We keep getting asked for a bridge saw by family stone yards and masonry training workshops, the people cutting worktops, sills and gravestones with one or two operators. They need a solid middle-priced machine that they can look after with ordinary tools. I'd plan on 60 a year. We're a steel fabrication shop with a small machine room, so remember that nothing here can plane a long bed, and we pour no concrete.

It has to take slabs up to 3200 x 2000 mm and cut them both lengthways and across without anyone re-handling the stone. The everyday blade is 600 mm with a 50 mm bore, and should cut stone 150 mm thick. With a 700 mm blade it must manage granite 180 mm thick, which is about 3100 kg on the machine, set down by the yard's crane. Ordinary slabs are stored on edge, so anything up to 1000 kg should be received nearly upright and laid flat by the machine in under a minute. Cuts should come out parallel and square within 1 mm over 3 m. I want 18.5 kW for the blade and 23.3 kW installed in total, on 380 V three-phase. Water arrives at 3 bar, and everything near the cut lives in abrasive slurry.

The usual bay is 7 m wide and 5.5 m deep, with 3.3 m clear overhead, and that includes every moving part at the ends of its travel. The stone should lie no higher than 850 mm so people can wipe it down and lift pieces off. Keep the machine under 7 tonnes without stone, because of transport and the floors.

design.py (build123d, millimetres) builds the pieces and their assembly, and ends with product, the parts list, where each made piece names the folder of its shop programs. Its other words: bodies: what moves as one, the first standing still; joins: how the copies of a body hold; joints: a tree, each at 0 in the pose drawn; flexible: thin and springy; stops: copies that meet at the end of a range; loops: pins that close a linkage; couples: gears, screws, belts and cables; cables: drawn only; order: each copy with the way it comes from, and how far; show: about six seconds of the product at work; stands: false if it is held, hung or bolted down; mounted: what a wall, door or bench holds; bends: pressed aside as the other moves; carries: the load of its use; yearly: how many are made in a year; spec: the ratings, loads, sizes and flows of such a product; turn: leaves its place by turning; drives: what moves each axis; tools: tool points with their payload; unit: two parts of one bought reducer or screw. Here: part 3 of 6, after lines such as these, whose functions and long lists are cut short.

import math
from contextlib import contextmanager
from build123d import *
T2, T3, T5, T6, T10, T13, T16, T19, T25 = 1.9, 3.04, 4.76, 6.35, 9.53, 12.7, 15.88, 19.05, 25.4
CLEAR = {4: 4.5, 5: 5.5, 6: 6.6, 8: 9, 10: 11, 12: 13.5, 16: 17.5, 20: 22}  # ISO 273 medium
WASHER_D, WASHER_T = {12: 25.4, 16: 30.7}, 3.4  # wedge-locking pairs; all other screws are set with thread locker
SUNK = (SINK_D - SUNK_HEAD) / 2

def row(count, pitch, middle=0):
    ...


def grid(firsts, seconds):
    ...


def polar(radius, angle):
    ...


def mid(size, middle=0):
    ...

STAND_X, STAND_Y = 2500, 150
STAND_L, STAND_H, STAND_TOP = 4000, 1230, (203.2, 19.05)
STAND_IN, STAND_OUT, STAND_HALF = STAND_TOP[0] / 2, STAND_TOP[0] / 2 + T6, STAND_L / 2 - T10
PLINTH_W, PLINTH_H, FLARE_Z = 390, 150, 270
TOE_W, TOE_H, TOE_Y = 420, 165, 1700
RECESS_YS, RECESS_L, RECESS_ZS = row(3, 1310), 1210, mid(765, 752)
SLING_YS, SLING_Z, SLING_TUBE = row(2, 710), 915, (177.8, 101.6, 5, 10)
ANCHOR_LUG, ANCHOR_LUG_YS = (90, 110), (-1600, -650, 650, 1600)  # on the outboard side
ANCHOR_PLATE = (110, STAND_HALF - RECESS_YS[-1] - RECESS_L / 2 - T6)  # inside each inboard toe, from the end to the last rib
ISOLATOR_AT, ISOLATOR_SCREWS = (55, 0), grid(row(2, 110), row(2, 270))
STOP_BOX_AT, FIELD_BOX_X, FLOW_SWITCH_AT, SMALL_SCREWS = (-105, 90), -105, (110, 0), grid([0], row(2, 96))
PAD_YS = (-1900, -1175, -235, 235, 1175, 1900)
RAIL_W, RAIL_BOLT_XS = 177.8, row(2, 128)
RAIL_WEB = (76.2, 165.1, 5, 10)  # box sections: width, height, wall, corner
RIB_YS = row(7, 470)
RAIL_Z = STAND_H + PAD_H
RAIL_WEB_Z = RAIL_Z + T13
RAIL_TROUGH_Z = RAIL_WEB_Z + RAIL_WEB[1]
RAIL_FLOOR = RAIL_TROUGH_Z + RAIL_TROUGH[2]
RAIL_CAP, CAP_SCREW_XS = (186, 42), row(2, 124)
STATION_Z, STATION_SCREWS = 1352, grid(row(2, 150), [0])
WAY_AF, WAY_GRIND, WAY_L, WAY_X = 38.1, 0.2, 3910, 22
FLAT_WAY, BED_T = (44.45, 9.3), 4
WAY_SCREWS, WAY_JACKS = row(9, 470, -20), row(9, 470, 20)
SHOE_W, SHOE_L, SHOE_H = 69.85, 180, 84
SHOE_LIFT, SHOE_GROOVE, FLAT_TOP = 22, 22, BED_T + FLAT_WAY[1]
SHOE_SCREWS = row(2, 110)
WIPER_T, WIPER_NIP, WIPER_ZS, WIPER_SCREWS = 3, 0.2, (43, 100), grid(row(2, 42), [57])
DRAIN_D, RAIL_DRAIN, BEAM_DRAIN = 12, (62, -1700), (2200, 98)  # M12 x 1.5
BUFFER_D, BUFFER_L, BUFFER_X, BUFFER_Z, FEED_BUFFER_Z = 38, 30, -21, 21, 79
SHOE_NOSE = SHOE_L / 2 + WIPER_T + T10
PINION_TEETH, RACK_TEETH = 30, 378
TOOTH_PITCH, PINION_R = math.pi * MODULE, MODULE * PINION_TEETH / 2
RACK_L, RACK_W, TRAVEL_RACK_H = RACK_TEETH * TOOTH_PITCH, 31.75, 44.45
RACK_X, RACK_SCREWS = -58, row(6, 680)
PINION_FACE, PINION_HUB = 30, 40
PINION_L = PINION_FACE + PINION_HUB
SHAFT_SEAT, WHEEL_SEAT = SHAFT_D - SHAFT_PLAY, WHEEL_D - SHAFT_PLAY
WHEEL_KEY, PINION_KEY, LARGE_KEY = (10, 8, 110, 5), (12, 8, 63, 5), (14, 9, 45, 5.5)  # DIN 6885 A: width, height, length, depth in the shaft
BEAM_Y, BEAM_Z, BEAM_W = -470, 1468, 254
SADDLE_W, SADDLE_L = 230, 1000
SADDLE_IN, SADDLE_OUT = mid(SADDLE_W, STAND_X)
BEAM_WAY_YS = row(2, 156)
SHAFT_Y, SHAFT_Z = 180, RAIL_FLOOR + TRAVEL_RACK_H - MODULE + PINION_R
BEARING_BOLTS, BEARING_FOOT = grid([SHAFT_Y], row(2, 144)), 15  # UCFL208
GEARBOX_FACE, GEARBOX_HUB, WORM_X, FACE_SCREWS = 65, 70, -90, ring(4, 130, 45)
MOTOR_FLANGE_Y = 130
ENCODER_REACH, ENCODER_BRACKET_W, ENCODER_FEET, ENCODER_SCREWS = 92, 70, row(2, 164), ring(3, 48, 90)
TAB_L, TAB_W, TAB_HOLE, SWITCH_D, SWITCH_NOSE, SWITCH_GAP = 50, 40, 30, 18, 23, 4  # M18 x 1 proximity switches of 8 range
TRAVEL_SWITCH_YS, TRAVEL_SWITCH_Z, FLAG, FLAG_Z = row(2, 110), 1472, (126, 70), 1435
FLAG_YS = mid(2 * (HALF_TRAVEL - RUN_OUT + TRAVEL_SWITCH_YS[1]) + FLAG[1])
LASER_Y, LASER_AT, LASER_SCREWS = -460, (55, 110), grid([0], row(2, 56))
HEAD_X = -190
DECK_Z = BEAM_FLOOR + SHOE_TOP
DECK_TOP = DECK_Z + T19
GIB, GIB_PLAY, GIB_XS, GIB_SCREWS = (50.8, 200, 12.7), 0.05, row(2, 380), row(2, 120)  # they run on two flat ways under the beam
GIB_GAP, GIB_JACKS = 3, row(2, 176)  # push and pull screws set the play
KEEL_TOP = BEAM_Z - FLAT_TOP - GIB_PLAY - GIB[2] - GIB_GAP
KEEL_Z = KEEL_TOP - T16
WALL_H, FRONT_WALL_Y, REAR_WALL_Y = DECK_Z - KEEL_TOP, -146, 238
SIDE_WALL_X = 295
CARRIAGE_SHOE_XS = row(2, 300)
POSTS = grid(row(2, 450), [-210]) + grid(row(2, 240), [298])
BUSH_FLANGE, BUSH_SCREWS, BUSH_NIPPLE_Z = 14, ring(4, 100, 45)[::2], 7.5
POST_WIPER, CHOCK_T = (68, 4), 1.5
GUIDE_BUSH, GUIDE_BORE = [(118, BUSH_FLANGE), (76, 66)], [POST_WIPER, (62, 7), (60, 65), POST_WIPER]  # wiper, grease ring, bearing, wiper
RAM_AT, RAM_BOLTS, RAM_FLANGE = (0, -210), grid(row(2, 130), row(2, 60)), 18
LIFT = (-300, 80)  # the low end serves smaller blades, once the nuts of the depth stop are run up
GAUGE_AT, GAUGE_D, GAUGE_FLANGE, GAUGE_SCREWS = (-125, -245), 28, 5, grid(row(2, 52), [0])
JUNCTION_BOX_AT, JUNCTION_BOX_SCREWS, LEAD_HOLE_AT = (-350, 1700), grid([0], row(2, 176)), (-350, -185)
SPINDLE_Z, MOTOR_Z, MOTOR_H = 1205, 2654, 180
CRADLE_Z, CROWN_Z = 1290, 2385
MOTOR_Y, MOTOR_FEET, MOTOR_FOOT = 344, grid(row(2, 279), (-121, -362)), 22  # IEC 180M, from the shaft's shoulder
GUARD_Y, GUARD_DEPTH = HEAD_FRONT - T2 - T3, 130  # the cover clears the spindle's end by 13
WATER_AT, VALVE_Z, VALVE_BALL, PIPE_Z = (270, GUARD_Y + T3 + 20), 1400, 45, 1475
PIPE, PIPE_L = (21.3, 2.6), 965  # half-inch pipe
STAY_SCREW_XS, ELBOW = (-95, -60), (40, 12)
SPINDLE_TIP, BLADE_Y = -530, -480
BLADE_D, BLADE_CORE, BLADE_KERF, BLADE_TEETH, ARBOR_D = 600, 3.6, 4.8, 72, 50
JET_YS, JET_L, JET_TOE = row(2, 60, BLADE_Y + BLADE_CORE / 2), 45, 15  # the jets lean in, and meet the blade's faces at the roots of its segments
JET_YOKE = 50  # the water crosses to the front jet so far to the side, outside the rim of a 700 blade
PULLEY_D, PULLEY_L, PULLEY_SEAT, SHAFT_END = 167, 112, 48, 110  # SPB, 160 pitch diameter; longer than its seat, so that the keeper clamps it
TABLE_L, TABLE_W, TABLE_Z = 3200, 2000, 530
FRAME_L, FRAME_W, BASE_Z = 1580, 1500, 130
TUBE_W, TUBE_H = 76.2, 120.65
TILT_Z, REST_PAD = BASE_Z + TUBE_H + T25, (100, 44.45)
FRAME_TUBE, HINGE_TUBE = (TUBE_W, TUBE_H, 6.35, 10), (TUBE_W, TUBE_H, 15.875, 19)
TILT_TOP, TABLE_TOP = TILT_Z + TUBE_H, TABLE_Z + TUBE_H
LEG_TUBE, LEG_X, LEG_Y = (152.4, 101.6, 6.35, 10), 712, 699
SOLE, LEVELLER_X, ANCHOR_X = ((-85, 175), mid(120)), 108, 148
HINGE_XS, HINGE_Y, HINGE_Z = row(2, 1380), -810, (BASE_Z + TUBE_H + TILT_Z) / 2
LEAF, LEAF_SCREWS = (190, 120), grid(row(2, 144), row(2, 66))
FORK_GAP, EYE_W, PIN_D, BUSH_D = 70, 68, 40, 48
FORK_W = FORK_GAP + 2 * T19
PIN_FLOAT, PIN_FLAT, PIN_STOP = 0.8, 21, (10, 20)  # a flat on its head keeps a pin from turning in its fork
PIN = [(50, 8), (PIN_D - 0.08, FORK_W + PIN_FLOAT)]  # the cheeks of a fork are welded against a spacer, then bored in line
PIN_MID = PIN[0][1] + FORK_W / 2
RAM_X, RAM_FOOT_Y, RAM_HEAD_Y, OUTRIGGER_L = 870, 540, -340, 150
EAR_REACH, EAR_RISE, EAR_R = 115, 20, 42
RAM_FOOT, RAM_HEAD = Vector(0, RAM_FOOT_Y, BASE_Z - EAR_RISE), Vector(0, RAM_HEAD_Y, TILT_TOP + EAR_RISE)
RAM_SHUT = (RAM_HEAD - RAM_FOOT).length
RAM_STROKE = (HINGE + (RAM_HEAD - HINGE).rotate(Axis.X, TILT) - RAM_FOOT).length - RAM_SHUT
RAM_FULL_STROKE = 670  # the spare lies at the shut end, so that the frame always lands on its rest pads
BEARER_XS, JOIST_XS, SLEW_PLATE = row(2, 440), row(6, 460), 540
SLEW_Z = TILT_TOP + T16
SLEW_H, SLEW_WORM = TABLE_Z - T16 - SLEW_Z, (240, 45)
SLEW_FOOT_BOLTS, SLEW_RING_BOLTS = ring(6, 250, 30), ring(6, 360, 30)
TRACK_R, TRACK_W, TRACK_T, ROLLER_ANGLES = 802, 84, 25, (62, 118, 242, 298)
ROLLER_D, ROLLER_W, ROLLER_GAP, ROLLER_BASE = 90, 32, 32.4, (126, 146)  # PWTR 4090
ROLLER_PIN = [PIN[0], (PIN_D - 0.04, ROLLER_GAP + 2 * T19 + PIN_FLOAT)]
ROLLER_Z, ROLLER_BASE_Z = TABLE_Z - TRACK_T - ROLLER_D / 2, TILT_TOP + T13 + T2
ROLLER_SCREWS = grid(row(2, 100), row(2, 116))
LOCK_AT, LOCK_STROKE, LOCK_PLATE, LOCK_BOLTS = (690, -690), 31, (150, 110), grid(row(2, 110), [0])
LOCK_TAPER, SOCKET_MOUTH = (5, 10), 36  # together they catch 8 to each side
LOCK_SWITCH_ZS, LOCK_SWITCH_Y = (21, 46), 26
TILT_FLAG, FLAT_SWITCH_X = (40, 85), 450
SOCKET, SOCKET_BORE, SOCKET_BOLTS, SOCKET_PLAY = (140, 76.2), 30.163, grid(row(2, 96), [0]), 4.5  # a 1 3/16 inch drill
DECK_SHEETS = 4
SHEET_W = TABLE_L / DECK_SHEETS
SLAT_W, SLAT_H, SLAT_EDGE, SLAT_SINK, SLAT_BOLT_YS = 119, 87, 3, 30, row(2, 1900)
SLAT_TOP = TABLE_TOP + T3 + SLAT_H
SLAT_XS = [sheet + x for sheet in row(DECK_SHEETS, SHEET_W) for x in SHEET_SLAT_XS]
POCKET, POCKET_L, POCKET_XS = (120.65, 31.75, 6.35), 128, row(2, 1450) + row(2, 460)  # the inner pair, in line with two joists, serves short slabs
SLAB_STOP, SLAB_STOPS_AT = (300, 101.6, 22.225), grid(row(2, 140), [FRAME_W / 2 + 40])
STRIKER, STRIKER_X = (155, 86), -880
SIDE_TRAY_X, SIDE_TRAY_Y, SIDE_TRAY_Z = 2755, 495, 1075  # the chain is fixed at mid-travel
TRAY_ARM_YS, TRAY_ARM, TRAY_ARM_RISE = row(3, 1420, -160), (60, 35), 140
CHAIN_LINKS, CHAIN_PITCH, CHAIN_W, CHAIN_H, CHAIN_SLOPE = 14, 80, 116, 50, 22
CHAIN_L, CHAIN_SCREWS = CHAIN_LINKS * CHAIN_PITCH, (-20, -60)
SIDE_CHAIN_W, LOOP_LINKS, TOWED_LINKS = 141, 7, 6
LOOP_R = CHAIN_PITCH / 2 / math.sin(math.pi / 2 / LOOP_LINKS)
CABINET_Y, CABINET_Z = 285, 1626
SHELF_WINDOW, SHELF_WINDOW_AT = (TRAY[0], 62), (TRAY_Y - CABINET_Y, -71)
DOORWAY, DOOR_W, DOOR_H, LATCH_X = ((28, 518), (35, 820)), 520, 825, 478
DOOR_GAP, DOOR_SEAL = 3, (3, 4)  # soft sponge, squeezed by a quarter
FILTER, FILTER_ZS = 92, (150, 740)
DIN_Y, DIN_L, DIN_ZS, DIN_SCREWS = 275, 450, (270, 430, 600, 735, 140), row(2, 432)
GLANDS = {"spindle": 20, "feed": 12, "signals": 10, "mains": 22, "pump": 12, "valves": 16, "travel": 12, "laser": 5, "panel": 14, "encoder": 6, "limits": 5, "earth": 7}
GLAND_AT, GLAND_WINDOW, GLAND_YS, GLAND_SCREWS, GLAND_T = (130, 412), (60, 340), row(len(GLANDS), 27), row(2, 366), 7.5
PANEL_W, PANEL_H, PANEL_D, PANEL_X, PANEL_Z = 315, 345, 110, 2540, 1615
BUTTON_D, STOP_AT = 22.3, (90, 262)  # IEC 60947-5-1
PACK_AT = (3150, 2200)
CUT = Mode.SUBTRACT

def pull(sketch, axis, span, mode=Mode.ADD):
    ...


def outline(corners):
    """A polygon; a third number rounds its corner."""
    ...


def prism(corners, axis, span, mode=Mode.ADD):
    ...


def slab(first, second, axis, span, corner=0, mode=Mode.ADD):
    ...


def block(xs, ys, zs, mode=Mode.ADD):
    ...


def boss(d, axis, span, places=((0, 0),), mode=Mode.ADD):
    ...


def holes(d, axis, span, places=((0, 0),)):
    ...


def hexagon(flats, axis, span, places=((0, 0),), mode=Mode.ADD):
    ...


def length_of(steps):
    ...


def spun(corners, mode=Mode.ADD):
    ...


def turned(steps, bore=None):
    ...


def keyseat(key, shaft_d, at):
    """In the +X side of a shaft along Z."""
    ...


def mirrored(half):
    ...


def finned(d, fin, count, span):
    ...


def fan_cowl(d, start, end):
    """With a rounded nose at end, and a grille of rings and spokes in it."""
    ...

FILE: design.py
def make_main_motor():
    with BuildPart() as p:
        revolve(outline([(0, -2), (70, -2), (75, -25), (155, -45, 15), (155, -85), (0, -85)]), Axis.Y)
        finned(304, 24, 28, (-420, -85))
        fan_cowl(352, -420, -610)
        for x, y in MOTOR_FEET:
            block(mid(50, 0.65 * x), mid(70, y), (MOTOR_FOOT - MOTOR_H, -95))
        for side in (-1, 1):
            block((side * 65, side * 172), (-400, -83), (-MOTOR_H, MOTOR_FOOT - MOTOR_H))
        holes(14.5, "Z", (-MOTOR_H, MOTOR_FOOT - MOTOR_H), MOTOR_FEET)
        slab((-290, -190), mid(100), "X", (-180, -140), 10)
        slab((-320, -160), mid(160), "X", (-232, -178), 16)  # terminal box
        slab((-325, -155), mid(170), "X", (-244, -232), 18)
        boss(34, "Z", (145, 186), [(0, -240)])
        boss(60, "X", mid(12), [(-240, 208)])  # lifting eye
        holes(34, "X", mid(12), [(-240, 208)])
        holes(55.1, "Y", (-470, 0))
        holes(187, "Y", (-380.1, -109.9))
    return p.part


def make_main_rotor():
    with BuildPart() as p:
        boss(55, "Z", (-465, 0))
        boss(186, "Z", (-380, -110))
        boss(PULLEY_SEAT, "Z", (0, SHAFT_END))
        keyseat(LARGE_KEY, PULLEY_SEAT, SHAFT_END / 2)
        holes(16, "Z", (SHAFT_END - 36, SHAFT_END))  # DIN 332
    return p.part


def make_lift_cylinder():
    with BuildPart() as p:
        boss(76, "Z", (-400, 100))
        slab(mid(160), mid(96), "Z", (0, RAM_FLANGE), 10)
        block(mid(70), (25, 85), (30, 95))  # pilot-operated check valve and throttle
        holes(63, "Z", (-370, -330 + LIFT[1] - LIFT[0]))
        holes(36.1, "Z", (0, 100))
        holes(CLEAR[12], "Z", (0, RAM_FLANGE), RAM_BOLTS)
    return p.part


def make_lift_rod():
    piston, top = -370 - LIFT[0], CROWN_Z - DECK_TOP
    with BuildPart() as p:
        boss(62.9, "Z", (piston, piston + 40))
        boss(36, "Z", (piston, top))
        holes(20, "Z", (top - 32, top))
    return p.part


def make_lift_gauge():
    with BuildPart() as p:
        boss(GAUGE_D, "Z", (-395, 60))
        slab(mid(68), mid(36), "Z", (0, GAUGE_FLANGE), 8)
        holes(14.1, "Z", (-375, -355 + LIFT[1] - LIFT[0]))
        holes(10.1, "Z", (0, 60))
        holes(CLEAR[6], "Z", (0, GAUGE_FLANGE), GAUGE_SCREWS)
    return p.part


def make_gauge_rod():
    slider, top = -372 - LIFT[0], CROWN_Z - DECK_TOP
    with BuildPart() as p:
        boss(14, "Z", (slider, slider + 14))
        boss(10, "Z", (slider, top))
        holes(5, "Z", (top - 14, top))
    return p.part


def make_tilt_cylinder():
    with BuildPart() as p:
        boss(76, "X", mid(EYE_W))
        boss(56, "Z", (0, 50))
        boss(95, "Z", (50, RAM_STROKE + 140))
        boss(104, "Z", (RAM_STROKE + 130, RAM_STROKE + 175))
        block(mid(50), (40, 85), (70, 150))  # load-holding valve
        holes(80, "Z", (RAM_STROKE + 75 - RAM_FULL_STROKE, RAM_STROKE + 125))
        holes(45.1, "Z", (75, RAM_SHUT))
        holes(PIN_D, "X", mid(EYE_W))
    return p.part


def make_tilt_rod():
    with BuildPart() as p:
        boss(79.9, "Z", (75, 125))
        boss(45, "Z", (125, RAM_SHUT))
        boss(76, "X", mid(EYE_W), [(0, RAM_SHUT)])
        holes(PIN_D, "X", mid(EYE_W), [(0, RAM_SHUT)])
    return p.part


def make_lock_cylinder():
    with BuildPart() as p:
        slab(mid(138), mid(70), "Z", (0, 14), 14)
        boss(68, "Z", (0, 66))
        holes(45, "Z", (8, 22 + LOCK_STROKE))
        holes(30.1, "Z", (8, 66))
        holes(CLEAR[12], "Z", (0, 14), LOCK_BOLTS)
        holes(8, "Y", (LOCK_SWITCH_Y - 1, 35), grid([0], LOCK_SWITCH_ZS))
    return p.part


def make_lock_pin():
    top = 66 + LOCK_STROKE
    with BuildPart() as p:
        boss(44.9, "Z", (8 + LOCK_STROKE, 22 + LOCK_STROKE))
        spun([(0, 22 + LOCK_STROKE), (15, 22 + LOCK_STROKE), (15, top - LOCK_TAPER[1]), (15 - LOCK_TAPER[0], top), (0, top)])
    return p.part


def make_lock_switch():
    with BuildPart() as p:
        boss(8, "Z", (0, 40))
        hexagon(11, "Z", (8, 12))
    return p.part


def make_slew_housing():
    with BuildPart() as p:
        boss(470, "Z", (0, 80))
        boss(88, "Y", mid(340), [SLEW_WORM])
        boss(149.5, "Z", (-5, 0))
        spun([(149.9, 80), (149.9, 55.1), (141.9, 55.1), (141.9, 34.9), (149.9, 34.9), (149.9, 14.9), (210.5, 14.9), (210.5, 80)], CUT)
        holes(60.1, "Y", (-150.1, 170), [SLEW_WORM])
        holes(120, "Z", (-5, 80))
        holes(16, "Z", (0, 30), SLEW_FOOT_BOLTS)
    return p.part


def make_slew_ring():
    with BuildPart() as p:
        spun([(150, SLEW_H), (150, 55), (142, 55), (142, 35), (150, 35), (150, 15), (210, 15), (210, SLEW_H)])
        holes(16, "Z", (SLEW_H - 30, SLEW_H), SLEW_RING_BOLTS)
    return p.part


def make_slew_motor():
    with BuildPart() as p:
        slab(mid(110), mid(84), "Y", (170, 185), 20)
        slab(mid(80), mid(80), "Y", (185, 260), 12)
        boss(86, "Y", (260, 310))
        holes(25.1, "Y", (170, 280))
    return p.part


def make_slew_encoder():
    with BuildPart() as p:
        boss(70, "Y", (-178, -170))
        boss(58, "Y", (-215, -178))
    return p.part


def make_slew_worm():
    with BuildPart() as p:
        boss(60, "Y", (-150, 169.9))
        boss(25, "Y", (169.9, 278))
    return p.part


def make_power_pack():
    with BuildPart() as p:
        for y in row(2, 480):
            block(mid(440), mid(50, y), (0, 50))
        slab(mid(380), mid(580), "Z", (50, 400), 20)  # tank
        slab(mid(400), mid(600), "Z", (400, 410), 20)
        boss(250, "Z", (410, 430), [(0, -150)])
        boss(196, "Z", (430, 750), [(0, -150)])  # pump motor
        block((-150, -90), mid(100, -150), (520, 620))
        block((-150, -50), (40, 280), (410, 500))  # manifold
        for y in row(4, 56, 160):
            block((-190, -10), mid(46, y), (500, 550))  # solenoid valves
        boss(80, "Z", (410, 520), [(110, 200)])  # return filter
        boss(50, "Z", (410, 450), [(120, 70)])
        holes(CLEAR[12], "Z", (0, 50), grid(row(2, 412), row(2, 480)))
    return p.part


def make_water_valve():
    socket = PIPE_Z - VALVE_Z
    with BuildPart() as p:
        slab(mid(36), mid(40), "Z", (-18, socket - 8), 6)
        boss(28, "Z", (socket - 8, socket + 22))
        holes(PIPE[0], "Z", (socket, socket + 22))
        holes(13, "Z", (-6, socket))
        holes(16, "Y", (-20, 0))
        holes(24.1, "X", mid(24.2), [(0, VALVE_BALL)])
        holes(10.1, "X", (0, 18), [(0, VALVE_BALL)])
        block((18, 28), (-13, -8), (VALVE_BALL + 10, VALVE_BALL + 16))  # the lever's stops
        block((12, 28), (10, 14), (VALVE_BALL - 14, VALVE_BALL - 8))
    return p.part


def make_valve_lever():
    with BuildPart() as p:
        boss(24, "X", mid(24))
        boss(10, "X", (0, 24))
        boss(16, "X", (23, 28))
        block((23, 28), mid(16), (0, 70))
        holes(13, "Z", mid(24))
    return p.part


def make_hose_elbow():
    with BuildPart() as p:
        boss(28, "Z", (-22, 2 * ELBOW[1]))
        fillet(p.edges().sort_by(Axis.Z)[-1], 3)
        boss(16, "X", (0, ELBOW[0]), [(0, ELBOW[1])])
        holes(PIPE[0], "Z", (-22, 0))
        holes(14, "Z", (0, ELBOW[1] + 8))
        holes(12, "X", (0, ELBOW[0]), [(0, ELBOW[1])])
    return p.part


def jets():
    """The root of each jet in the nozzle; it spouts along -Z."""
    return [Location((0, y - GUARD_Y, 0), (lean, 0, 0)) for y, lean in zip(JET_YS, (JET_TOE, -JET_TOE))]


def make_twin_nozzle():
    (far, near), hanging = (y - GUARD_Y for y in JET_YS), (Align.CENTER, Align.CENTER, Align.MAX)
    with BuildPart() as p:
        boss(16, "Y", (0, 14))
        hexagon(24, "Y", (-8, 0))
        boss(18, "Y", (near, -8))
        boss(20, "X", (-12, JET_YOKE), grid((far, near), [0]))
        boss(22, "Y", (far - 12, near + 12), [(JET_YOKE, 0)])
        with Locations(*jets()):
            Cylinder(7, JET_L, align=hanging)
            Cylinder(4, JET_L, align=hanging, mode=CUT)
        holes(12, "Y", (near, 14))
        holes(14, "X", (-8, JET_YOKE), grid((far, near), [0]))
        holes(16, "Y", (far - 8, near + 8), [(JET_YOKE, 0)])
    return p.part


def make_flow_switch():
    with BuildPart() as p:
        slab(mid(40), mid(116), "Z", (0, 4), 6)
        slab(mid(70), mid(36), "Z", (4, 50), 6)
        boss(30, "Z", (50, 85))
        boss(16, "X", mid(140), [(0, 30)])
        holes(13, "X", mid(140), [(0, 30)])
        holes(CLEAR[6], "Z", (0, 4), SMALL_SCREWS)
    return p.part


def make_cable_chain(width, straight, curled=0):
    turn = 180 / LOOP_LINKS
    links = [Pos(-(k + 0.5) * CHAIN_PITCH, 0) for k in range(straight)]
    links += [Pos(-straight * CHAIN_PITCH, -LOOP_R) * Rot(0, 0, (k + 0.5) * turn) * Pos(0, polar(LOOP_R, turn / 2)[0]) for k in range(curled)]
    with BuildPart() as p:
        with BuildSketch(mode=Mode.PRIVATE) as side:
            with Locations(*links):
                RectangleRounded(CHAIN_PITCH + 10, CHAIN_H, 18)
        for span in ((0, 8), (width - 8, width)):
            pull(side.sketch, "Y", span)
        with BuildSketch(mode=Mode.PRIVATE) as bars:
            with Locations(*[link * Pos(0, z) for link in links for z in mid(CHAIN_H - 5)]):
                Rectangle(20, 5)
        pull(bars.sketch, "Y", (8, width - 8))
        for span in ((0, 3), (width - 3, width)):
            holes(18, "Y", span, [link * Pos(CHAIN_PITCH / 2, 0) for link in links[1:]])
        holes(8, "Y", (0, 8), grid(CHAIN_SCREWS, [0]))
    return p.part


def make_encoder():
    with BuildPart() as p:
        boss(58, "Z", (0, 48))
        boss(36, "Z", (-8, 0))
        holes(10.1, "Z", (-8, 20))
        holes(30.1, "Z", (19.9, 24.1))
        holes(4, "Z", (0, 8), ENCODER_SCREWS)
    return p.part


def make_encoder_shaft():
    with BuildPart() as p:
        boss(10, "Z", (-28, 20))
        boss(30, "Z", (20, 24))
    return p.part


def make_encoder_coupling():
    with BuildPart() as p:
        turned([(25, 10), (20, 8), (25, 10)], [(10, 28)])
    return p.part


def make_proximity_switch():
    with BuildPart() as p:
        boss(SWITCH_D, "Z", (-SWITCH_NOSE, 32))
        hexagon(24, "Z", (T5, T5 + 4))
    return p.part


def make_line_laser():
    with BuildPart() as p:
        slab(mid(30), mid(72), "Y", (-5, 0), 5)
        block(mid(24), (-18, -5), mid(24))
        with Locations(Location((0, BLADE_Y + BLADE_CORE / 2 - LASER_Y, 0), (0, 112, 0))):
            Cylinder(11, 84)
        holes(CLEAR[6], "Y", (-5, 0), LASER_SCREWS)
    return p.part


def make_din_rail():
    with BuildPart() as p:
        prism(mirrored([(13.5, 0), (13.5, 6.5), (17.5, 6.5), (17.5, 7.5), (12.5, 7.5), (12.5, 1)]), "X", mid(DIN_L))  # EN 60715, 35 x 7.5
        holes(CLEAR[5], "Z", (0, 1), grid(DIN_SCREWS, [0]))
    return p.part


def make_switchgear(width, height, depth):
    with BuildPart() as p:
        block(mid(width), mid(height), (3, 0.7 * depth))
        slab(mid(width), mid(0.6 * height), "Z", (0.7 * depth, depth), 2)
        block(mid(width), mid(35), (6.5, 7.5), CUT)
        block(mid(width), mid(34), (3, 6.5), CUT)
        holes(6, "Z", (0.7 * depth - 5, 0.7 * depth), grid(row(width // 18, 16), mid(0.8 * height)))
    return p.part


def make_inverter():
    case = make_switchgear(90, 170, 145)
    with BuildPart() as p:
        add(case)
        for x in row(12, 7):
            block(mid(5, x), mid(170), (30, 80), CUT)  # heat sink
    return p.part


def make_edge_trim():
    with BuildPart() as p:
        slab(*map(mid, SHELF_WINDOW), "Z", (0, T10), 10)
        slab(*(mid(size + 12) for size in SHELF_WINDOW), "Z", (T10, T10 + 2), 16)
        slab(*(mid(size - 4) for size in SHELF_WINDOW), "Z", (0, T10 + 2), 8, CUT)
    return p.part


def make_grommet():
    with BuildPart() as p:
        spun([(5, 2), (24, 2), (24, 0), (20.3, 0), (20.3, -T19), (16, -T19), (16, -2), (5, -2)])
    return p.part


def make_gland_plate():
    with BuildPart() as p:
        slab(mid(GLAND_WINDOW[0] + 20), mid(GLAND_WINDOW[1] + 46), "Z", (0, GLAND_T), 10)
        for y, d in zip(GLAND_YS, GLANDS.values()):
            boss(d + 6, "Z", (GLAND_T, 20), [(0, y)])
            holes(d, "Z", (0, 20), [(0, y)])
        holes(CLEAR[5], "Z", (0, GLAND_T), grid([0], GLAND_SCREWS))
    return p.part


def make_door_hinge_post():
    with BuildPart() as p:
        boss(16, "Z", (-40, 0))
        block((-8 - DOOR_GAP, 0), (-4, 10), (-40, 0))
        boss(8, "Z", (0, 41))
        boss(14, "Z", (40.2, 44))
        block((0, 16), (-5, 0), (-10, 0))
        block((10, 16), (-5, 0), (0, 20))  # stops the door at a right angle
    return p.part


def make_door_hinge_wing():
    with BuildPart() as p:
        boss(15, "Z", (0, 40))
        block((0, 40), (0, 8 - T3), (0.5, 40))
        holes(8.1, "Z", (0, 40))
    return p.part


def make_door_latch():
    with BuildPart() as p:
        boss(29, "Z", (0, 5))
        boss(BUTTON_D, "Z", (-16, 0))
        holes(14.1, "Z", (-16, 5))
        prism([(-2, 2), (-2, -11.5), (5, -11.5), (11.5, -5), (11.5, 2)], "Z", (0.9, 4.1), CUT)
    return p.part


def make_latch_knob():
    with BuildPart() as p:
        boss(28, "Z", (5, 12))
        slab(mid(14), mid(40), "Z", (12, 28), 6)
        boss(14, "Z", (-18, 5))
        block(mid(4), (-11, 0), (1, 4))
    return p.part


def make_latch_tongue():
    grip = T3 + DOOR_GAP + T2
    with BuildPart() as p:
        prism([(9, -18), (9, -22), (-18, -22), (-18, -grip - 4), (-45, -grip - 4), (-45, -grip), (-14, -grip), (-14, -18)], "X", mid(19))
        prism([(-45, -grip), (-35, -grip), (-45, -grip - 3)], "X", mid(19), CUT)  # ramps draw the door in over its last 3
        for side in (-1, 1):
            prism([(side * 9.5, -grip), (side * 3, -grip), (side * 9.5, -grip - 3)], "Y", (-45, -14), CUT)
    return p.part


def make_door_seal():
    width, height = DOOR_SEAL
    with BuildPart() as p:
        for grow, mode in ((width, Mode.ADD), (-width, CUT)):
            slab(mid(DOOR_W - 16 + grow, DOOR_W / 2 - 2), mid(DOOR_H - 22 + grow), "Y", (0, height), 9 + grow / 2, mode)
    return p.part


def make_panel_fitting(head_d, head_h, depth, bore=0):
    """A button or gland for a 22 hole."""
    with BuildPart() as p:
        boss(29, "Z", (0, 5))
        boss(22, "Z", (5, head_h - 6))
        boss(head_d, "Z", (head_h - 6, head_h))
        fillet(p.edges().sort_by(Axis.Z)[-1], 3)
        boss(BUTTON_D, "Z", (-depth, 0))
        if bore:
            holes(bore, "Z", (-depth, head_h))
    return p.part


def make_display(width, height):
    with BuildPart() as p:
        slab(mid(width + 14), mid(height + 14), "Z", (0, 6), 4)
        slab(mid(width - 12), mid(height - 12), "Z", (4, 6), mode=CUT)
        slab(mid(width - 0.6), mid(height - 0.6), "Z", (-45, 0), 1)
        prism(mirrored([(width / 2 - 0.3, -14), (width / 2 + 0.6, -T2)]), "Y", mid(16))  # spring clips
        for side in (-1, 1):
            block(mid(2, side * (width / 2 - 3)), mid(height), (-24, 0), CUT)
            block(mid(4, side * (width / 2 - 1)), mid(height), (-1, 0), CUT)
    return p.part


def make_filter():
    frame = make_display(FILTER, FILTER)
    with BuildPart() as p:
        add(frame)
        for y in row(7, 11):
            slab(mid(FILTER - 16), mid(7, y), "Z", (-45, 6), 2, CUT)
    return p.part


def make_pendant():
    with BuildPart() as p:
        slab(mid(125), (-88, 0), "Y", mid(45), 10)
        boss(18, "Y", (-27, 0), grid(row(3, 34), (-62, -28)))
    return p.part

def make_button_station():
    with BuildPart() as p:
        slab(mid(186), mid(140), "Z", (0, 65), 8)
        boss(34, "Z", (65, 69), [(0, 0), *grid(row(2, 104), row(2, 74))])
        boss(24, "Z", (69, 77), [(0, 0), *grid(row(2, 104), row(2, 74))])
        holes(CLEAR[6], "Z", (0, 4), STATION_SCREWS)
        holes(13, "Z", (4, 65), STATION_SCREWS)
    return p.part


def make_stop_box():
    with BuildPart() as p:
        slab(mid(30), mid(116), "Z", (0, 4), 6)
        slab(mid(72), mid(72), "Z", (0, 65), 8)
        holes(BUTTON_D, "Z", (18, 65))
        hexagon(17, "X", (-50, -36), [(0, 30)])
        holes(7, "X", (-50, 0), [(0, 30)])
        holes(CLEAR[6], "Z", (0, 4), SMALL_SCREWS)
    return p.part


def make_isolator():
    with BuildPart() as p:
        slab(mid(140), mid(294), "Z", (0, 4), 8)
        slab(mid(160), mid(240), "Z", (0, 110), 10)
        holes(14.1, "Z", (90, 110))
        holes(24.2, "Z", (89.9, 94.1))
        prism([(-2, 2), (-2, -11.5), (5, -11.5), (11.5, -5), (11.5, 2)], "Z", (100.9, 104.1), CUT)
        holes(CLEAR[6], "Z", (0, 4), ISOLATOR_SCREWS)
    return p.part


def make_isolator_handle():
    with BuildPart() as p:
        boss(24, "Z", (90, 94))
        boss(14, "Z", (94, 110))
        block(mid(4), (-11, 0), (101, 104))
        boss(66, "Z", (110, 120))
        slab(mid(18), mid(76), "Z", (120, 145), 8)
        holes(8.5, "X", mid(18), [(26, 132)])  # for a padlock
    return p.part


def make_junction_box():
    with BuildPart() as p:
        slab(mid(110), mid(150), "Y", (-70, 0), 8)
        slab(mid(30), mid(196), "Y", (-4, 0), 6)
        holes(CLEAR[6], "Y", (-4, 0), JUNCTION_BOX_SCREWS)
    return p.part


# Fitting: where each copy goes, on which body, how it is joined, and in what order
UP, DOWN, FRONT, BACK, LEFT, RIGHT = (0, 0, 1), (0, 0, -1), (0, -1, 0), (0, 1, 0), (-1, 0, 0), (1, 0, 0)
ORIGIN, BRIDGE, HEAD = Location(), Pos(0, BEAM_Y, 0), Pos(HEAD_X, BEAM_Y, 0)
CABINET = BRIDGE * Pos(SADDLE_OUT, CABINET_Y, CABINET_Z)
PANEL = BRIDGE * Pos(PANEL_X, -SADDLE_L / 2, PANEL_Z)
SIDES = {"left": -1, "right": 1}
TOOTH_ANGLE = 360 / PINION_TEETH
TRAVEL_PHASE = math.degrees((STAND_Y - BEAM_Y - SHAFT_Y) / PINION_R) % TOOTH_ANGLE
FEED_PHASE = math.degrees(HEAD_X / PINION_R) % TOOTH_ANGLE
places, bodies, joins, order = {}, {"frame": []}, [], []
benches = [(order, "frame")]


def aim(x, y, z, z_dir=UP, x_dir=None):
    return Location(Plane((x, y, z), x_dir or (BACK if z_dir[0] else RIGHT), z_dir))


def toward(place, way=UP):
    return tuple((place * Pos(*way)).position - place.position)


def copy_of(name, place, body=None):
    places.setdefault(name, []).append(place)
    copy = f"{name}-{len(places[name])}"
    bodies.setdefault(body or benches[-1][1], []).append(copy)
    return copy


def step(copies, way, travel, past=()):
    moves = {"path": [[round(travel * v, 3) for v in way], *past]} if past else {"from": [round(v, 6) for v in way], "travel": travel}
    benches[-1][0].append({"put": copies, **moves})
    return copies


def put(name, spots, way=UP, travel=150, body=None, past=(), **joined):
    """One step of the order. past: further moves, to get round something. weld=[...] and the like join each new copy to those named."""
    copies = [copy_of(name, place, body) for place in (spots if isinstance(spots, list) else [spots])]
    joins.extend([copy, other, how] for how, others in joined.items() for copy in copies for other in others)
    return step(copies, way, travel, past)


def unit(parts, way, travel):
    return step([copy_of(*part) for part in parts], way, travel)


def fasten(name, spots, body=None, past=()):
    spots = spots if isinstance(spots, list) else [spots]
    return put(name, spots, toward(spots[0]), int(name.rpartition("x")[2]) + 2, body, past)


@contextmanager
def onto(body):
    benches.append((benches[-1][0], body))
    yield
    benches.pop()


@contextmanager
def aside(name, way, travel, body=None, past=()):
    benches.append(([], body or benches[-1][1]))
    yield
    order.append({"group": name, "steps": benches.pop()[0]})
    step([f"@{name}"], way, travel, past)


def locked(name, spots, body=None):
    put(f"Lock washer {name.split()[1].partition('x')[0]}", spots, toward(spots[0]), 10, body)
    fasten(name, [spot * Pos(0, 0, WASHER_T) for spot in spots], body)


def keep(place, body=None, keeper="Keeper", bolt="Bolt M12x25"):
    put(keeper, place, toward(place), 10, body)
    locked(bolt, [place * Pos(0, 0, T6)], body)


def pin_in(name, steps, place):
    fork = steps[1][1] - PIN_FLOAT
    put(name, place * Pos(0, 0, -fork / 2 - steps[0][1]), toward(place, DOWN), 130)
    keep(place * Pos(0, 0, fork / 2 + PIN_FLOAT))


def screw_in(name, spot):
    put(name, spot, toward(spot), 12)


def pivot(place):
    pin_in("Pivot pin", PIN, place)
    screw_in("Grease nipple", place * aim(0, 0, -PIN_MID, DOWN))


def pour(name, spots, on):
    poured = [copy_of(name, spot) for spot in spots]
    joins.extend([copy, *on, "glue"] for copy in poured)
    benches[-1][0].append({"put": poured, "in_place": "poured"})


def hang(name, place, screws):
    put(name, place, toward(place))
    fasten("Screw M6x12", [place * Pos(x, y, 4) for x, y in screws])


def junction_box(place, past=()):
    put("Junction box", place, toward(place, FRONT), past=past)
    fasten("Screw M6x12", [place * aim(x, -4, z, FRONT) for x, z in JUNCTION_BOX_SCREWS])


def lay_way(floor, on, flat):
    place = floor * Pos(0, 0, BED_T)
    pour("Way bed", [floor], on)
    put("Flat way" if flat else "Way", place, toward(place))
    fasten("Set screw M8x12", [floor * Pos(0, y, 12) for y in WAY_JACKS], past=[toward(place, (0, 0, WAY_AF))])
    screw, seat = ("Sunk screw M8x20", FLAT_WAY[1]) if flat else ("Sunk screw M8x50", WAY_AF)
    fasten(screw, [place * Pos(0, y, seat - SUNK) for y in WAY_SCREWS])


def fit_shoes(floor, ys, flat, plate, way):
    """Two shoes along a way, each with a wiper at its outer end."""
    for y, side in zip(ys, (-1, 1)):
        at, out = floor * Pos(0, y, 0), toward(floor, (0, side, 0))
        put("Flat shoe" if flat else "Shoe", at * Location((0, 0, FLAT_TOP if flat else SHOE_LIFT), 90 - 90 * side), way)
        put("Flat wiper" if flat else "Way wiper", at * Pos(0, side * (SHOE_L + WIPER_T) / 2, 0), out, 60)
        put(plate, at * Pos(0, side * (SHOE_NOSE - T10 / 2), 0), out, 60)
        fasten("Screw M8x25", [at * aim(x, side * SHOE_NOSE, z, (0, side, 0)) for x, z in WIPER_SCREWS])


def key_in(name, shaft, d, at, body=None):
    put(name, shaft * Pos(d / 2, 0, at), toward(shaft, RIGHT), 15, body)


def fit_pinion(place, way, travel):
    put("Pinion", place, toward(place, way), travel)
    fasten("Set screw M8x12", place * aim(0, SHAFT_SEAT / 2 + 12, PINION_L - PINION_HUB / 2, BACK))


def flange_bearing(x, side):
    place = BRIDGE * aim(x, SHAFT_Y, SHAFT_Z, (side, 0, 0), UP)
    _, insert = unit([("Flange bearing", place), ("Bearing insert", place, "cross shaft")], (side, 0, 0), 70)
    fasten("Bolt M14x30", [place * Pos(z, 0, BEARING_FOOT) for _, z in BEARING_BOLTS])
    return [insert]


def ball_bearing(name, place, way, travel, shaft, fixed, turning):
    inner, _ = unit([(f"{name} inner ring", place, turning), (f"{name} outer ring", place, fixed)], way, travel)
    joins.append([inner, *shaft, "press"])


def gearmotor(name, place, wheel, shaft, way):
    motor = place * Pos(WORM_X, MOTOR_FLANGE_Y, 0)
    unit([(f"{name} gearbox", place), (f"{name} worm wheel", wheel, shaft), (f"{name} motor", motor), (f"{name} rotor", motor, f"{name.lower()} rotor")], way, 260)


def tube_frame(front, rear, side, length, width, z):
    """Four mitred tubes: front, right, rear, left."""
    tubes = []
    for k, (name, reach) in enumerate(((front, width), (side, length), (rear, width), (side, length))):
        tubes += put(name, Rot(0, 0, 90 * k) * Pos(0, (TUBE_W - reach) / 2, z + TUBE_H / 2), weld=tubes[-1:] + tubes[:k // 3])
    return tubes


def weld_stand(at, side):
    sides = [at * Rot(0, 0, turn) for turn in (0, 180)]
    top = put("Stand top", at * Pos(0, 0, STAND_H))
    ribs = put("Stand rib", [at * Pos(0, y, 0) for middle in RECESS_YS for y in mid(RECESS_L + T6, middle)], DOWN, weld=top)
    panels = [put("Stand panel" if y else "Sling panel", at * Location((0, y, 0), turn), toward(at * Rot(0, 0, turn), RIGHT), weld=ribs[2 * k:2 * k + 2])
              for turn in (0, 180) for k, y in enumerate(RECESS_YS)]
    put("Sling tube", [at * Pos(0, y, SLING_Z) for y in SLING_YS], RIGHT, 250, weld=panels[1] + panels[4])
    outboard = {}
    for half, way, own in zip(sides, (1, -1), (ribs[3:], ribs[:3])):
        faces = [put("Stand face", half * Pos(hand * (STAND_IN + T6 / 2), 0, 0), toward(half, (hand, 0, 0)), weld=top + own)[0] for hand in (way, -way)]
        knee = put("Toe rib", half * Pos(0, TOE_Y + T10 / 2, 0), DOWN, 300, weld=faces)
        skirts, toes = [], []
        for hand in (way, -way):
            turn, out = 90 - 90 * hand, toward(half, (hand, 0, 0))
            skirts += put("Stand skirt", half * Location((0, TOE_Y / 2, 0), turn), out, weld=knee + own[1:2])
            toes += put("Stand toe", half * Location((0, (TOE_Y + T10 + STAND_HALF) / 2, 0), turn), out, weld=knee)
        end = put("Stand end", half * Pos(0, STAND_HALF + T10 / 2, 0), toward(half, BACK), weld=top + faces + toes)
        put("Anchor lug", [at * Pos(PLINTH_W / 2, y, 0) for y in ANCHOR_LUG_YS if y * way > 0], (side, 0, 0), weld=skirts[:1])
        put("Anchor plate", at * Pos(T5 - TOE_W / 2, way * (STAND_HALF - ANCHOR_PLATE[1] / 2), 0), DOWN, weld=toes[1:] + end + own[::way][-1:])
        outboard[way > 0] = faces[:1]
    put("Rail pad", [at * Pos(0, y, STAND_H) for y in PAD_YS], weld=top)
    put("Earth stud", EARTHS["right stand" if side > 0 else "left stand"], (side, 0, 0), weld=panels[0])
    if side > 0:
        put("Isolator plate", ISOLATOR_BACK, RIGHT, weld=panels[0])
        put("Service plate", SERVICE_BACK, RIGHT, weld=panels[2])
        arms = [put("Tray arm", Pos(STAND_X + STAND_OUT, SIDE_TRAY_Y + y, SIDE_TRAY_Z), RIGHT, weld=outboard[SIDE_TRAY_Y + y > STAND_Y])[0] for y in TRAY_ARM_YS]
        put("Side tray", Pos(SIDE_TRAY_X, SIDE_TRAY_Y, SIDE_TRAY_Z), travel=250, weld=arms)


def fit_stands():
    for word, side in SIDES.items():
        at = Location((side * STAND_X, STAND_Y, 0), 90 - 90 * side)
        with aside(f"{word} stand", UP, 300):
            weld_stand(at, side)
        with aside(f"{word} rail", UP, 300):
            foot = put("Rail foot", at * Pos(0, 0, RAIL_Z))
            web = put("Rail web", at * Pos(0, 0, RAIL_WEB_Z + RAIL_WEB[1] / 2), weld=foot)
            ribs = put("Rail rib", [at * Pos(x, y, RAIL_WEB_Z) for x, y in grid(mid((RAIL_W + RAIL_WEB[0]) / 2), RIB_YS)], travel=200, weld=web)
            if side > 0:
                put("Travel flag", [at * Pos(RAIL_WEB[0] / 2, y, FLAG_Z) for y in FLAG_YS], RIGHT, weld=web)
                put("Earth stud", EARTHS["rail"], RIGHT, weld=[ribs[len(RIB_YS)]])
            trough = put("Rail trough", at * Pos(0, 0, RAIL_TROUGH_Z), weld=web)
            for way in (1, -1):
                put("Rail end", at * Pos(0, (way * (STAND_L + T13) - T13) / 2, RAIL_FLOOR), toward(at, (0, way, 0)), weld=foot + trough)
            lay_way(at * Pos(WAY_X, 0, RAIL_FLOOR), trough, side > 0)
            put("Travel rack", at * Pos(RACK_X, 0, RAIL_FLOOR + TRAVEL_RACK_H))
            fasten("Screw M8x20", [at * aim(RACK_X, y, RAIL_TROUGH_Z, DOWN) for y in RACK_SCREWS])
            screw_in("Drain plug", at * aim(*RAIL_DRAIN, RAIL_TROUGH_Z, DOWN))
            for way in (1, -1):
                end = at * Rot(0, 0, 90 - 90 * way) * Pos(0, STAND_L / 2, RAIL_FLOOR)
                screw_in("Buffer", end * aim(way * BUFFER_X, 0, BUFFER_Z, FRONT))
                put("Rail cap", end * Pos(0, T13, BUFFER_Z), toward(end, BACK))
                fasten("Screw M8x16", [end * aim(x, T13 + T6, BUFFER_Z, BACK) for x in CAP_SCREW_XS])
        for x in RAIL_BOLT_XS:
            fasten("Bolt M16x80", [at * Pos(x, y, RAIL_WEB_Z) for y in PAD_YS], past=[toward(at, (x, 0, 0)), (0, 0, 300)])
    hang("Button station", STATION, STATION_SCREWS)
    unit([("Isolator", ISOLATOR), ("Isolator handle", ISOLATOR, "isolator handle")], RIGHT, 150)
    fasten("Screw M6x12", [ISOLATOR * Pos(x, y, 4) for x, y in ISOLATOR_SCREWS])
    hang("Stop box", STOP_BOX, SMALL_SCREWS)
    put("Emergency stop", STOP_BOX * Pos(0, 0, 65), RIGHT, clamp=["Stop box-1"])
    hang("Flow switch", FLOW_SWITCH, SMALL_SCREWS)
    junction_box(FIELD_BOX)
    put("Power pack", Pos(*PACK_AT))


def hinge_half(word, x, z, name, thickness, span, turn):
    leaf = Pos(x, -FRAME_W / 2, z + TUBE_H / 2)
    with aside(f"{word} {name.lower()}s", FRONT, 100):
        plate = put("Hinge leaf", leaf)
        lugs = put(name, [Pos(a, HINGE_Y, HINGE_Z) * Rot(0, turn, 0) for a in mid(span - thickness, x)], FRONT, weld=plate)
        if turn:
            put("Pin stop", Pos(x + math.copysign(FORK_W + T6, x) / 2, HINGE_Y, HINGE_Z), FRONT, weld=[lugs[x > 0]])
        else:
            put("Pivot bush", aim(x - EYE_W / 2, HINGE_Y, HINGE_Z, RIGHT), LEFT, press=lugs)
    fasten("Screw M16x35", [leaf * aim(a, -T19, b, FRONT) for a, b in LEAF_SCREWS])


def outriggers(tubes, pin, turn):
    for side, tube in ((1, tubes[1]), (-1, tubes[3])):
        at = Pos(pin) * Rot(turn, 0, 0)
        arm = put("Outrigger", at * Pos(side * (FRAME_L + OUTRIGGER_L) / 2, EAR_REACH + TUBE_W / 2, EAR_RISE + TUBE_H / 2), (side, 0, 0), weld=[tube])
        put("Outrigger cap", places["Outrigger"][-1] * Pos(side * (OUTRIGGER_L + T6) / 2, 0, 0), (side, 0, 0), weld=arm)
        ears = put("Ram ear", [at * Pos(x, 0, 0) for x in mid(FORK_GAP + T19, side * RAM_X)], toward(at, FRONT), weld=arm)
        put("Pin stop", Pos(pin) * Pos(side * (RAM_X + (FORK_W + T6) / 2), 0, 0), (side, 0, 0), weld=[ears[side > 0]])


def fit_table():
    rollers = [Rot(0, 0, angle) * Pos(TRACK_R, 0, 0) for angle in ROLLER_ANGLES]
    with aside("table base", UP, 300):
        tubes = tube_frame("Hinge rail", "Rear rail", "Side rail", FRAME_L, FRAME_W, BASE_Z)
        put("Rest pad", [Pos(x, (FRAME_W - TUBE_W) / 2, BASE_Z + TUBE_H) for x in HINGE_XS], weld=[tubes[2]])
        soles = [Location((side * LEG_X, y, 0), 90 - 90 * side) for side, y in grid((-1, 1), mid(2 * LEG_Y))]
        for sole in soles:
            leg = put("Leg", sole * Pos(0, 0, T13), DOWN, weld=[tubes[2 * (sole.position.Y > 0)]])
            put("Sole plate", sole, DOWN, weld=leg)
        outriggers(tubes, RAM_FOOT, 0)
        put("Stop holder", Pos(0, 0, BASE_Z), DOWN, weld=[tubes[2]])
        put("Switch tab", FLAT_SWITCH, BACK, weld=[tubes[2]])
        put("Earth stud", EARTHS["base"], BACK, weld=[tubes[2]])
        put("Proximity switch", FLAT_SWITCH, DOWN, 40)
        put("Slab stop", [Location((x, y, BASE_Z - T6 - SLAB_STOP[2]), 180 * (x < 0)) for x, y in SLAB_STOPS_AT], BACK)
        fasten("Bolt M12x25", [Pos(x, y, BASE_Z) for x, y in SLAB_STOPS_AT])
        for sole in soles:
            put("Nut M16", sole * Pos(LEVELLER_X, 0, T13), toward(sole, RIGHT), 200)
            fasten("Bolt M16x45", sole * Pos(LEVELLER_X, 0, 45), past=[toward(sole, (200, 0, 0))])
        for word, x in zip(SIDES, HINGE_XS):
            hinge_half(word, x, BASE_Z, "Hinge cheek", T19, FORK_W, 180)
    with aside("tilting frame", UP, 300, "tilt frame"):
        tubes = tube_frame("Hinge rail", "Rear rail", "Side rail", FRAME_L, FRAME_W, TILT_Z)
        bearers = put("Bearer", [Pos(x, 0, TILT_Z + TUBE_H / 2) for x in BEARER_XS], weld=tubes[::2])
        put("Slew base", Pos(0, 0, TILT_TOP), weld=bearers)
        outriggers(tubes, RAM_HEAD, 180)
        put("Lock plate", Pos(*LOCK_AT, TILT_TOP), weld=tubes[:2])
        put("Tilt flag", Pos(FLAT_SWITCH_X, FRAME_W / 2 + TAB_HOLE, TILT_Z), DOWN, weld=[tubes[2]])
        put("Switch tab", HOME_SWITCH, weld=[tubes[1]])
        put("Earth stud", EARTHS["tilt frame"], weld=bearers[1:])
        for at in rollers:
            put("Roller seat", at * Pos(0, 0, TILT_TOP), weld=[tubes[2 * (at.position.Y > 0)]])
        for k, at in enumerate(rollers, 1):
            put("Roller shim", at * Pos(0, 0, TILT_TOP + T13))
            with aside(f"roller bracket {k}", UP, 120):
                base = put("Roller base", at * Pos(0, 0, ROLLER_BASE_Z))
                put("Roller cheek", [at * Pos(x, 0, ROLLER_Z) for x in mid(ROLLER_GAP + T19)], weld=base)
            fasten("Screw M8x20", [at * Pos(x, y, ROLLER_BASE_Z + T10) for x, y in ROLLER_SCREWS])
            axle = at * aim(0, 0, ROLLER_Z, LEFT)
            unit([("Roller hub", axle * Pos(0, 0, -ROLLER_W / 2)), ("Roller", axle, f"roller {k}")], UP, 120)
            pin_in("Roller pin", ROLLER_PIN, axle)
        for word, x in zip(SIDES, HINGE_XS):
            hinge_half(word, x, TILT_Z, "Hinge lug", T25, EYE_W, 0)
        put("Proximity switch", HOME_SWITCH, DOWN)
        junction_box(TABLE_BOX, [(0, 0, 300)])
        slew = Pos(0, 0, SLEW_Z)
        unit([("Slew housing", slew), ("Slew ring", slew, "table"), ("Slew motor", SLEW_MOTOR), ("Slew encoder", SLEW_MOTOR), ("Slew worm", SLEW_MOTOR, "slew worm")], UP, 150)
        fasten("Bolt M16x35", [aim(x, y, TILT_TOP, DOWN) for x, y in SLEW_FOOT_BOLTS])
        unit([("Lock cylinder", LOCK), ("Lock pin", LOCK, "lock pin")], UP, 100)
        fasten("Bolt M12x30", [LOCK * Pos(x, y, 14) for x, y in LOCK_BOLTS])
        put("Lock switch", LOCK_SWITCHES, BACK, 20)
    for x, way in zip(HINGE_XS, (RIGHT, LEFT)):
        pivot(aim(x, HINGE_Y, HINGE_Z, way))
    for word, side in SIDES.items():
        unit([("Tilt cylinder", RAMS[word], f"{word} barrel"), ("Tilt rod", RAMS[word], f"{word} rod")], UP, 300)
        pivot(aim(side * RAM_X, RAM_FOOT.Y, RAM_FOOT.Z, (-side, 0, 0)))
        with onto("tilt frame"):
            pivot(aim(side * RAM_X, RAM_HEAD.Y, RAM_HEAD.Z, (-side, 0, 0)))
    with onto("table"):
        with aside("table frame", UP, 200):
            tubes = tube_frame("Table edge", "Table edge", "Table end", TABLE_L, TABLE_W, TABLE_Z)
            joists = put("Joist", [Pos(x, 0, TABLE_Z + TUBE_H / 2) for x in JOIST_XS], weld=tubes[::2])
            put("Table hub", Pos(0, 0, TABLE_Z - T16), DOWN, weld=joists[2:4])
            track = []
            for k, under in enumerate((joists[2:4], joists[1:2], joists[2:4], joists[4:5])):
                track += put("Track quarter", Location((0, 0, TABLE_Z - TRACK_T), 90 * k), DOWN, weld=under + track[-1:] + track[:k // 3])
            for x, joist in zip(mid(2 * LOCK_AT[0]), joists[1::3]):
                put("Socket seat", [Pos(x, y, TABLE_Z - T16) for y in mid(2 * LOCK_AT[0])], DOWN, weld=[joist])
            put("Home dog", Pos(JOIST_XS[4], 0, TABLE_Z), DOWN, weld=joists[4:5])
            for x in POCKET_XS:
                at = Pos(x, -TABLE_W / 2 - POCKET[1], TABLE_TOP - FRAME_TUBE[3])
                pocket = put("Stop pocket", at, FRONT, weld=tubes[:1])
                put("Pocket floor", at, DOWN, weld=pocket)
            put("Striker plate", Pos(STRIKER_X, -TABLE_W / 2, TABLE_Z + TUBE_H / 2), FRONT, weld=tubes[:1])
            put("Index socket", places["Socket seat"], DOWN)
            locked("Bolt M12x35", [seat * Pos(x, y, T16) for seat in places["Socket seat"] for x, y in SOCKET_BOLTS])
        fasten("Bolt M16x35", [Pos(x, y, TABLE_Z) for x, y in SLEW_RING_BOLTS])
        put("Deck sheet", [Pos(x, 0, TABLE_TOP) for x in row(DECK_SHEETS, SHEET_W)])
        put("Slat", [Pos(x, 0, TABLE_TOP + T3) for x in SLAT_XS])
        fasten("Sunk screw M8x70", [Pos(x, y, SLAT_TOP - SLAT_SINK - SUNK) for x, y in grid(SLAT_XS, SLAT_BOLT_YS)])


def shaft_at(x, side):
    return BRIDGE * Pos(side * x, SHAFT_Y, SHAFT_Z) * Rot(TRAVEL_PHASE, 0, 0) * aim(0, 0, 0, (side, 0, 0), (0, side, 0))


def fit_carriage():
    with aside("carriage", LEFT, 2700):
        keel = put("Keeper plate", HEAD * Pos(0, 0, KEEL_Z))
        front = put("Front wall", HEAD * Pos(0, FRONT_WALL_Y, KEEL_TOP), weld=keel)
        rear = put("Rear wall", HEAD * Pos(0, REAR_WALL_Y, KEEL_TOP), weld=keel)
        side = put("Side wall", HEAD * Pos(SIDE_WALL_X, FRONT_WALL_Y, KEEL_TOP), FRONT, weld=keel + front)
        deck = put("Carriage deck", HEAD * Pos(0, 0, DECK_Z), weld=front + rear + side)
        put("Switch tab", LIFT_SWITCHES, RIGHT, weld=side)
        for place in FEED_SWITCHES:
            put("Switch tab", place, toward(place, RIGHT), weld=front)
        put("Grommet", HEAD * Pos(*LEAD_HOLE_AT, DECK_TOP), press=deck)
        fasten("Set screw M8x30", [HEAD * aim(x, y, KEEL_TOP + GIB_GAP - 30, DOWN) for x, y in grid(GIB_XS, GIB_JACKS)])
        put("Nut M8", [HEAD * aim(x, y, KEEL_Z, DOWN) for x, y in grid(GIB_XS, GIB_JACKS)], DOWN)
        put("Gib", [HEAD * Pos(x, 0, KEEL_TOP + GIB_GAP) for x in GIB_XS], RIGHT, 600)
        fasten("Screw M8x30", [HEAD * aim(x, y, KEEL_Z, DOWN) for x, y in grid(GIB_XS, GIB_SCREWS)])
        for plate, face, way in ((deck, DECK_TOP, DOWN), (keel, KEEL_Z, UP)):
            bushes = [HEAD * aim(x, y, face, way, RIGHT if x > 0 else LEFT) * Pos(0, 0, -BUSH_FLANGE - CHOCK_T) for x, y in POSTS]
            pour("Bush chock", [bush * Pos(0, 0, BUSH_FLANGE) for bush in bushes], plate)
            for bush in bushes:
                with aside(f"guide bush {len(places.get('Guide bush', [])) + 1}", toward(bush, DOWN), 150):
                    bronze = put("Guide bush", bush)
                    for mouth in (bush, bush * aim(0, 0, length_of(GUIDE_BUSH), DOWN)):
                        put("Post wiper", mouth, toward(mouth, DOWN), 20, press=bronze)
                    screw_in("Grease nipple", bush * aim(GUIDE_BUSH[0][0] / 2, 0, BUSH_NIPPLE_Z, RIGHT))
            fasten("Screw M8x30", [bush * aim(x, y, 0, DOWN) for bush in bushes for x, y in BUSH_SCREWS])
    fasten("Bolt M12x35", [HEAD * Pos(x + a, y, DECK_TOP) for x, y in grid(CARRIAGE_SHOE_XS, BEAM_WAY_YS) for a in SHOE_SCREWS])
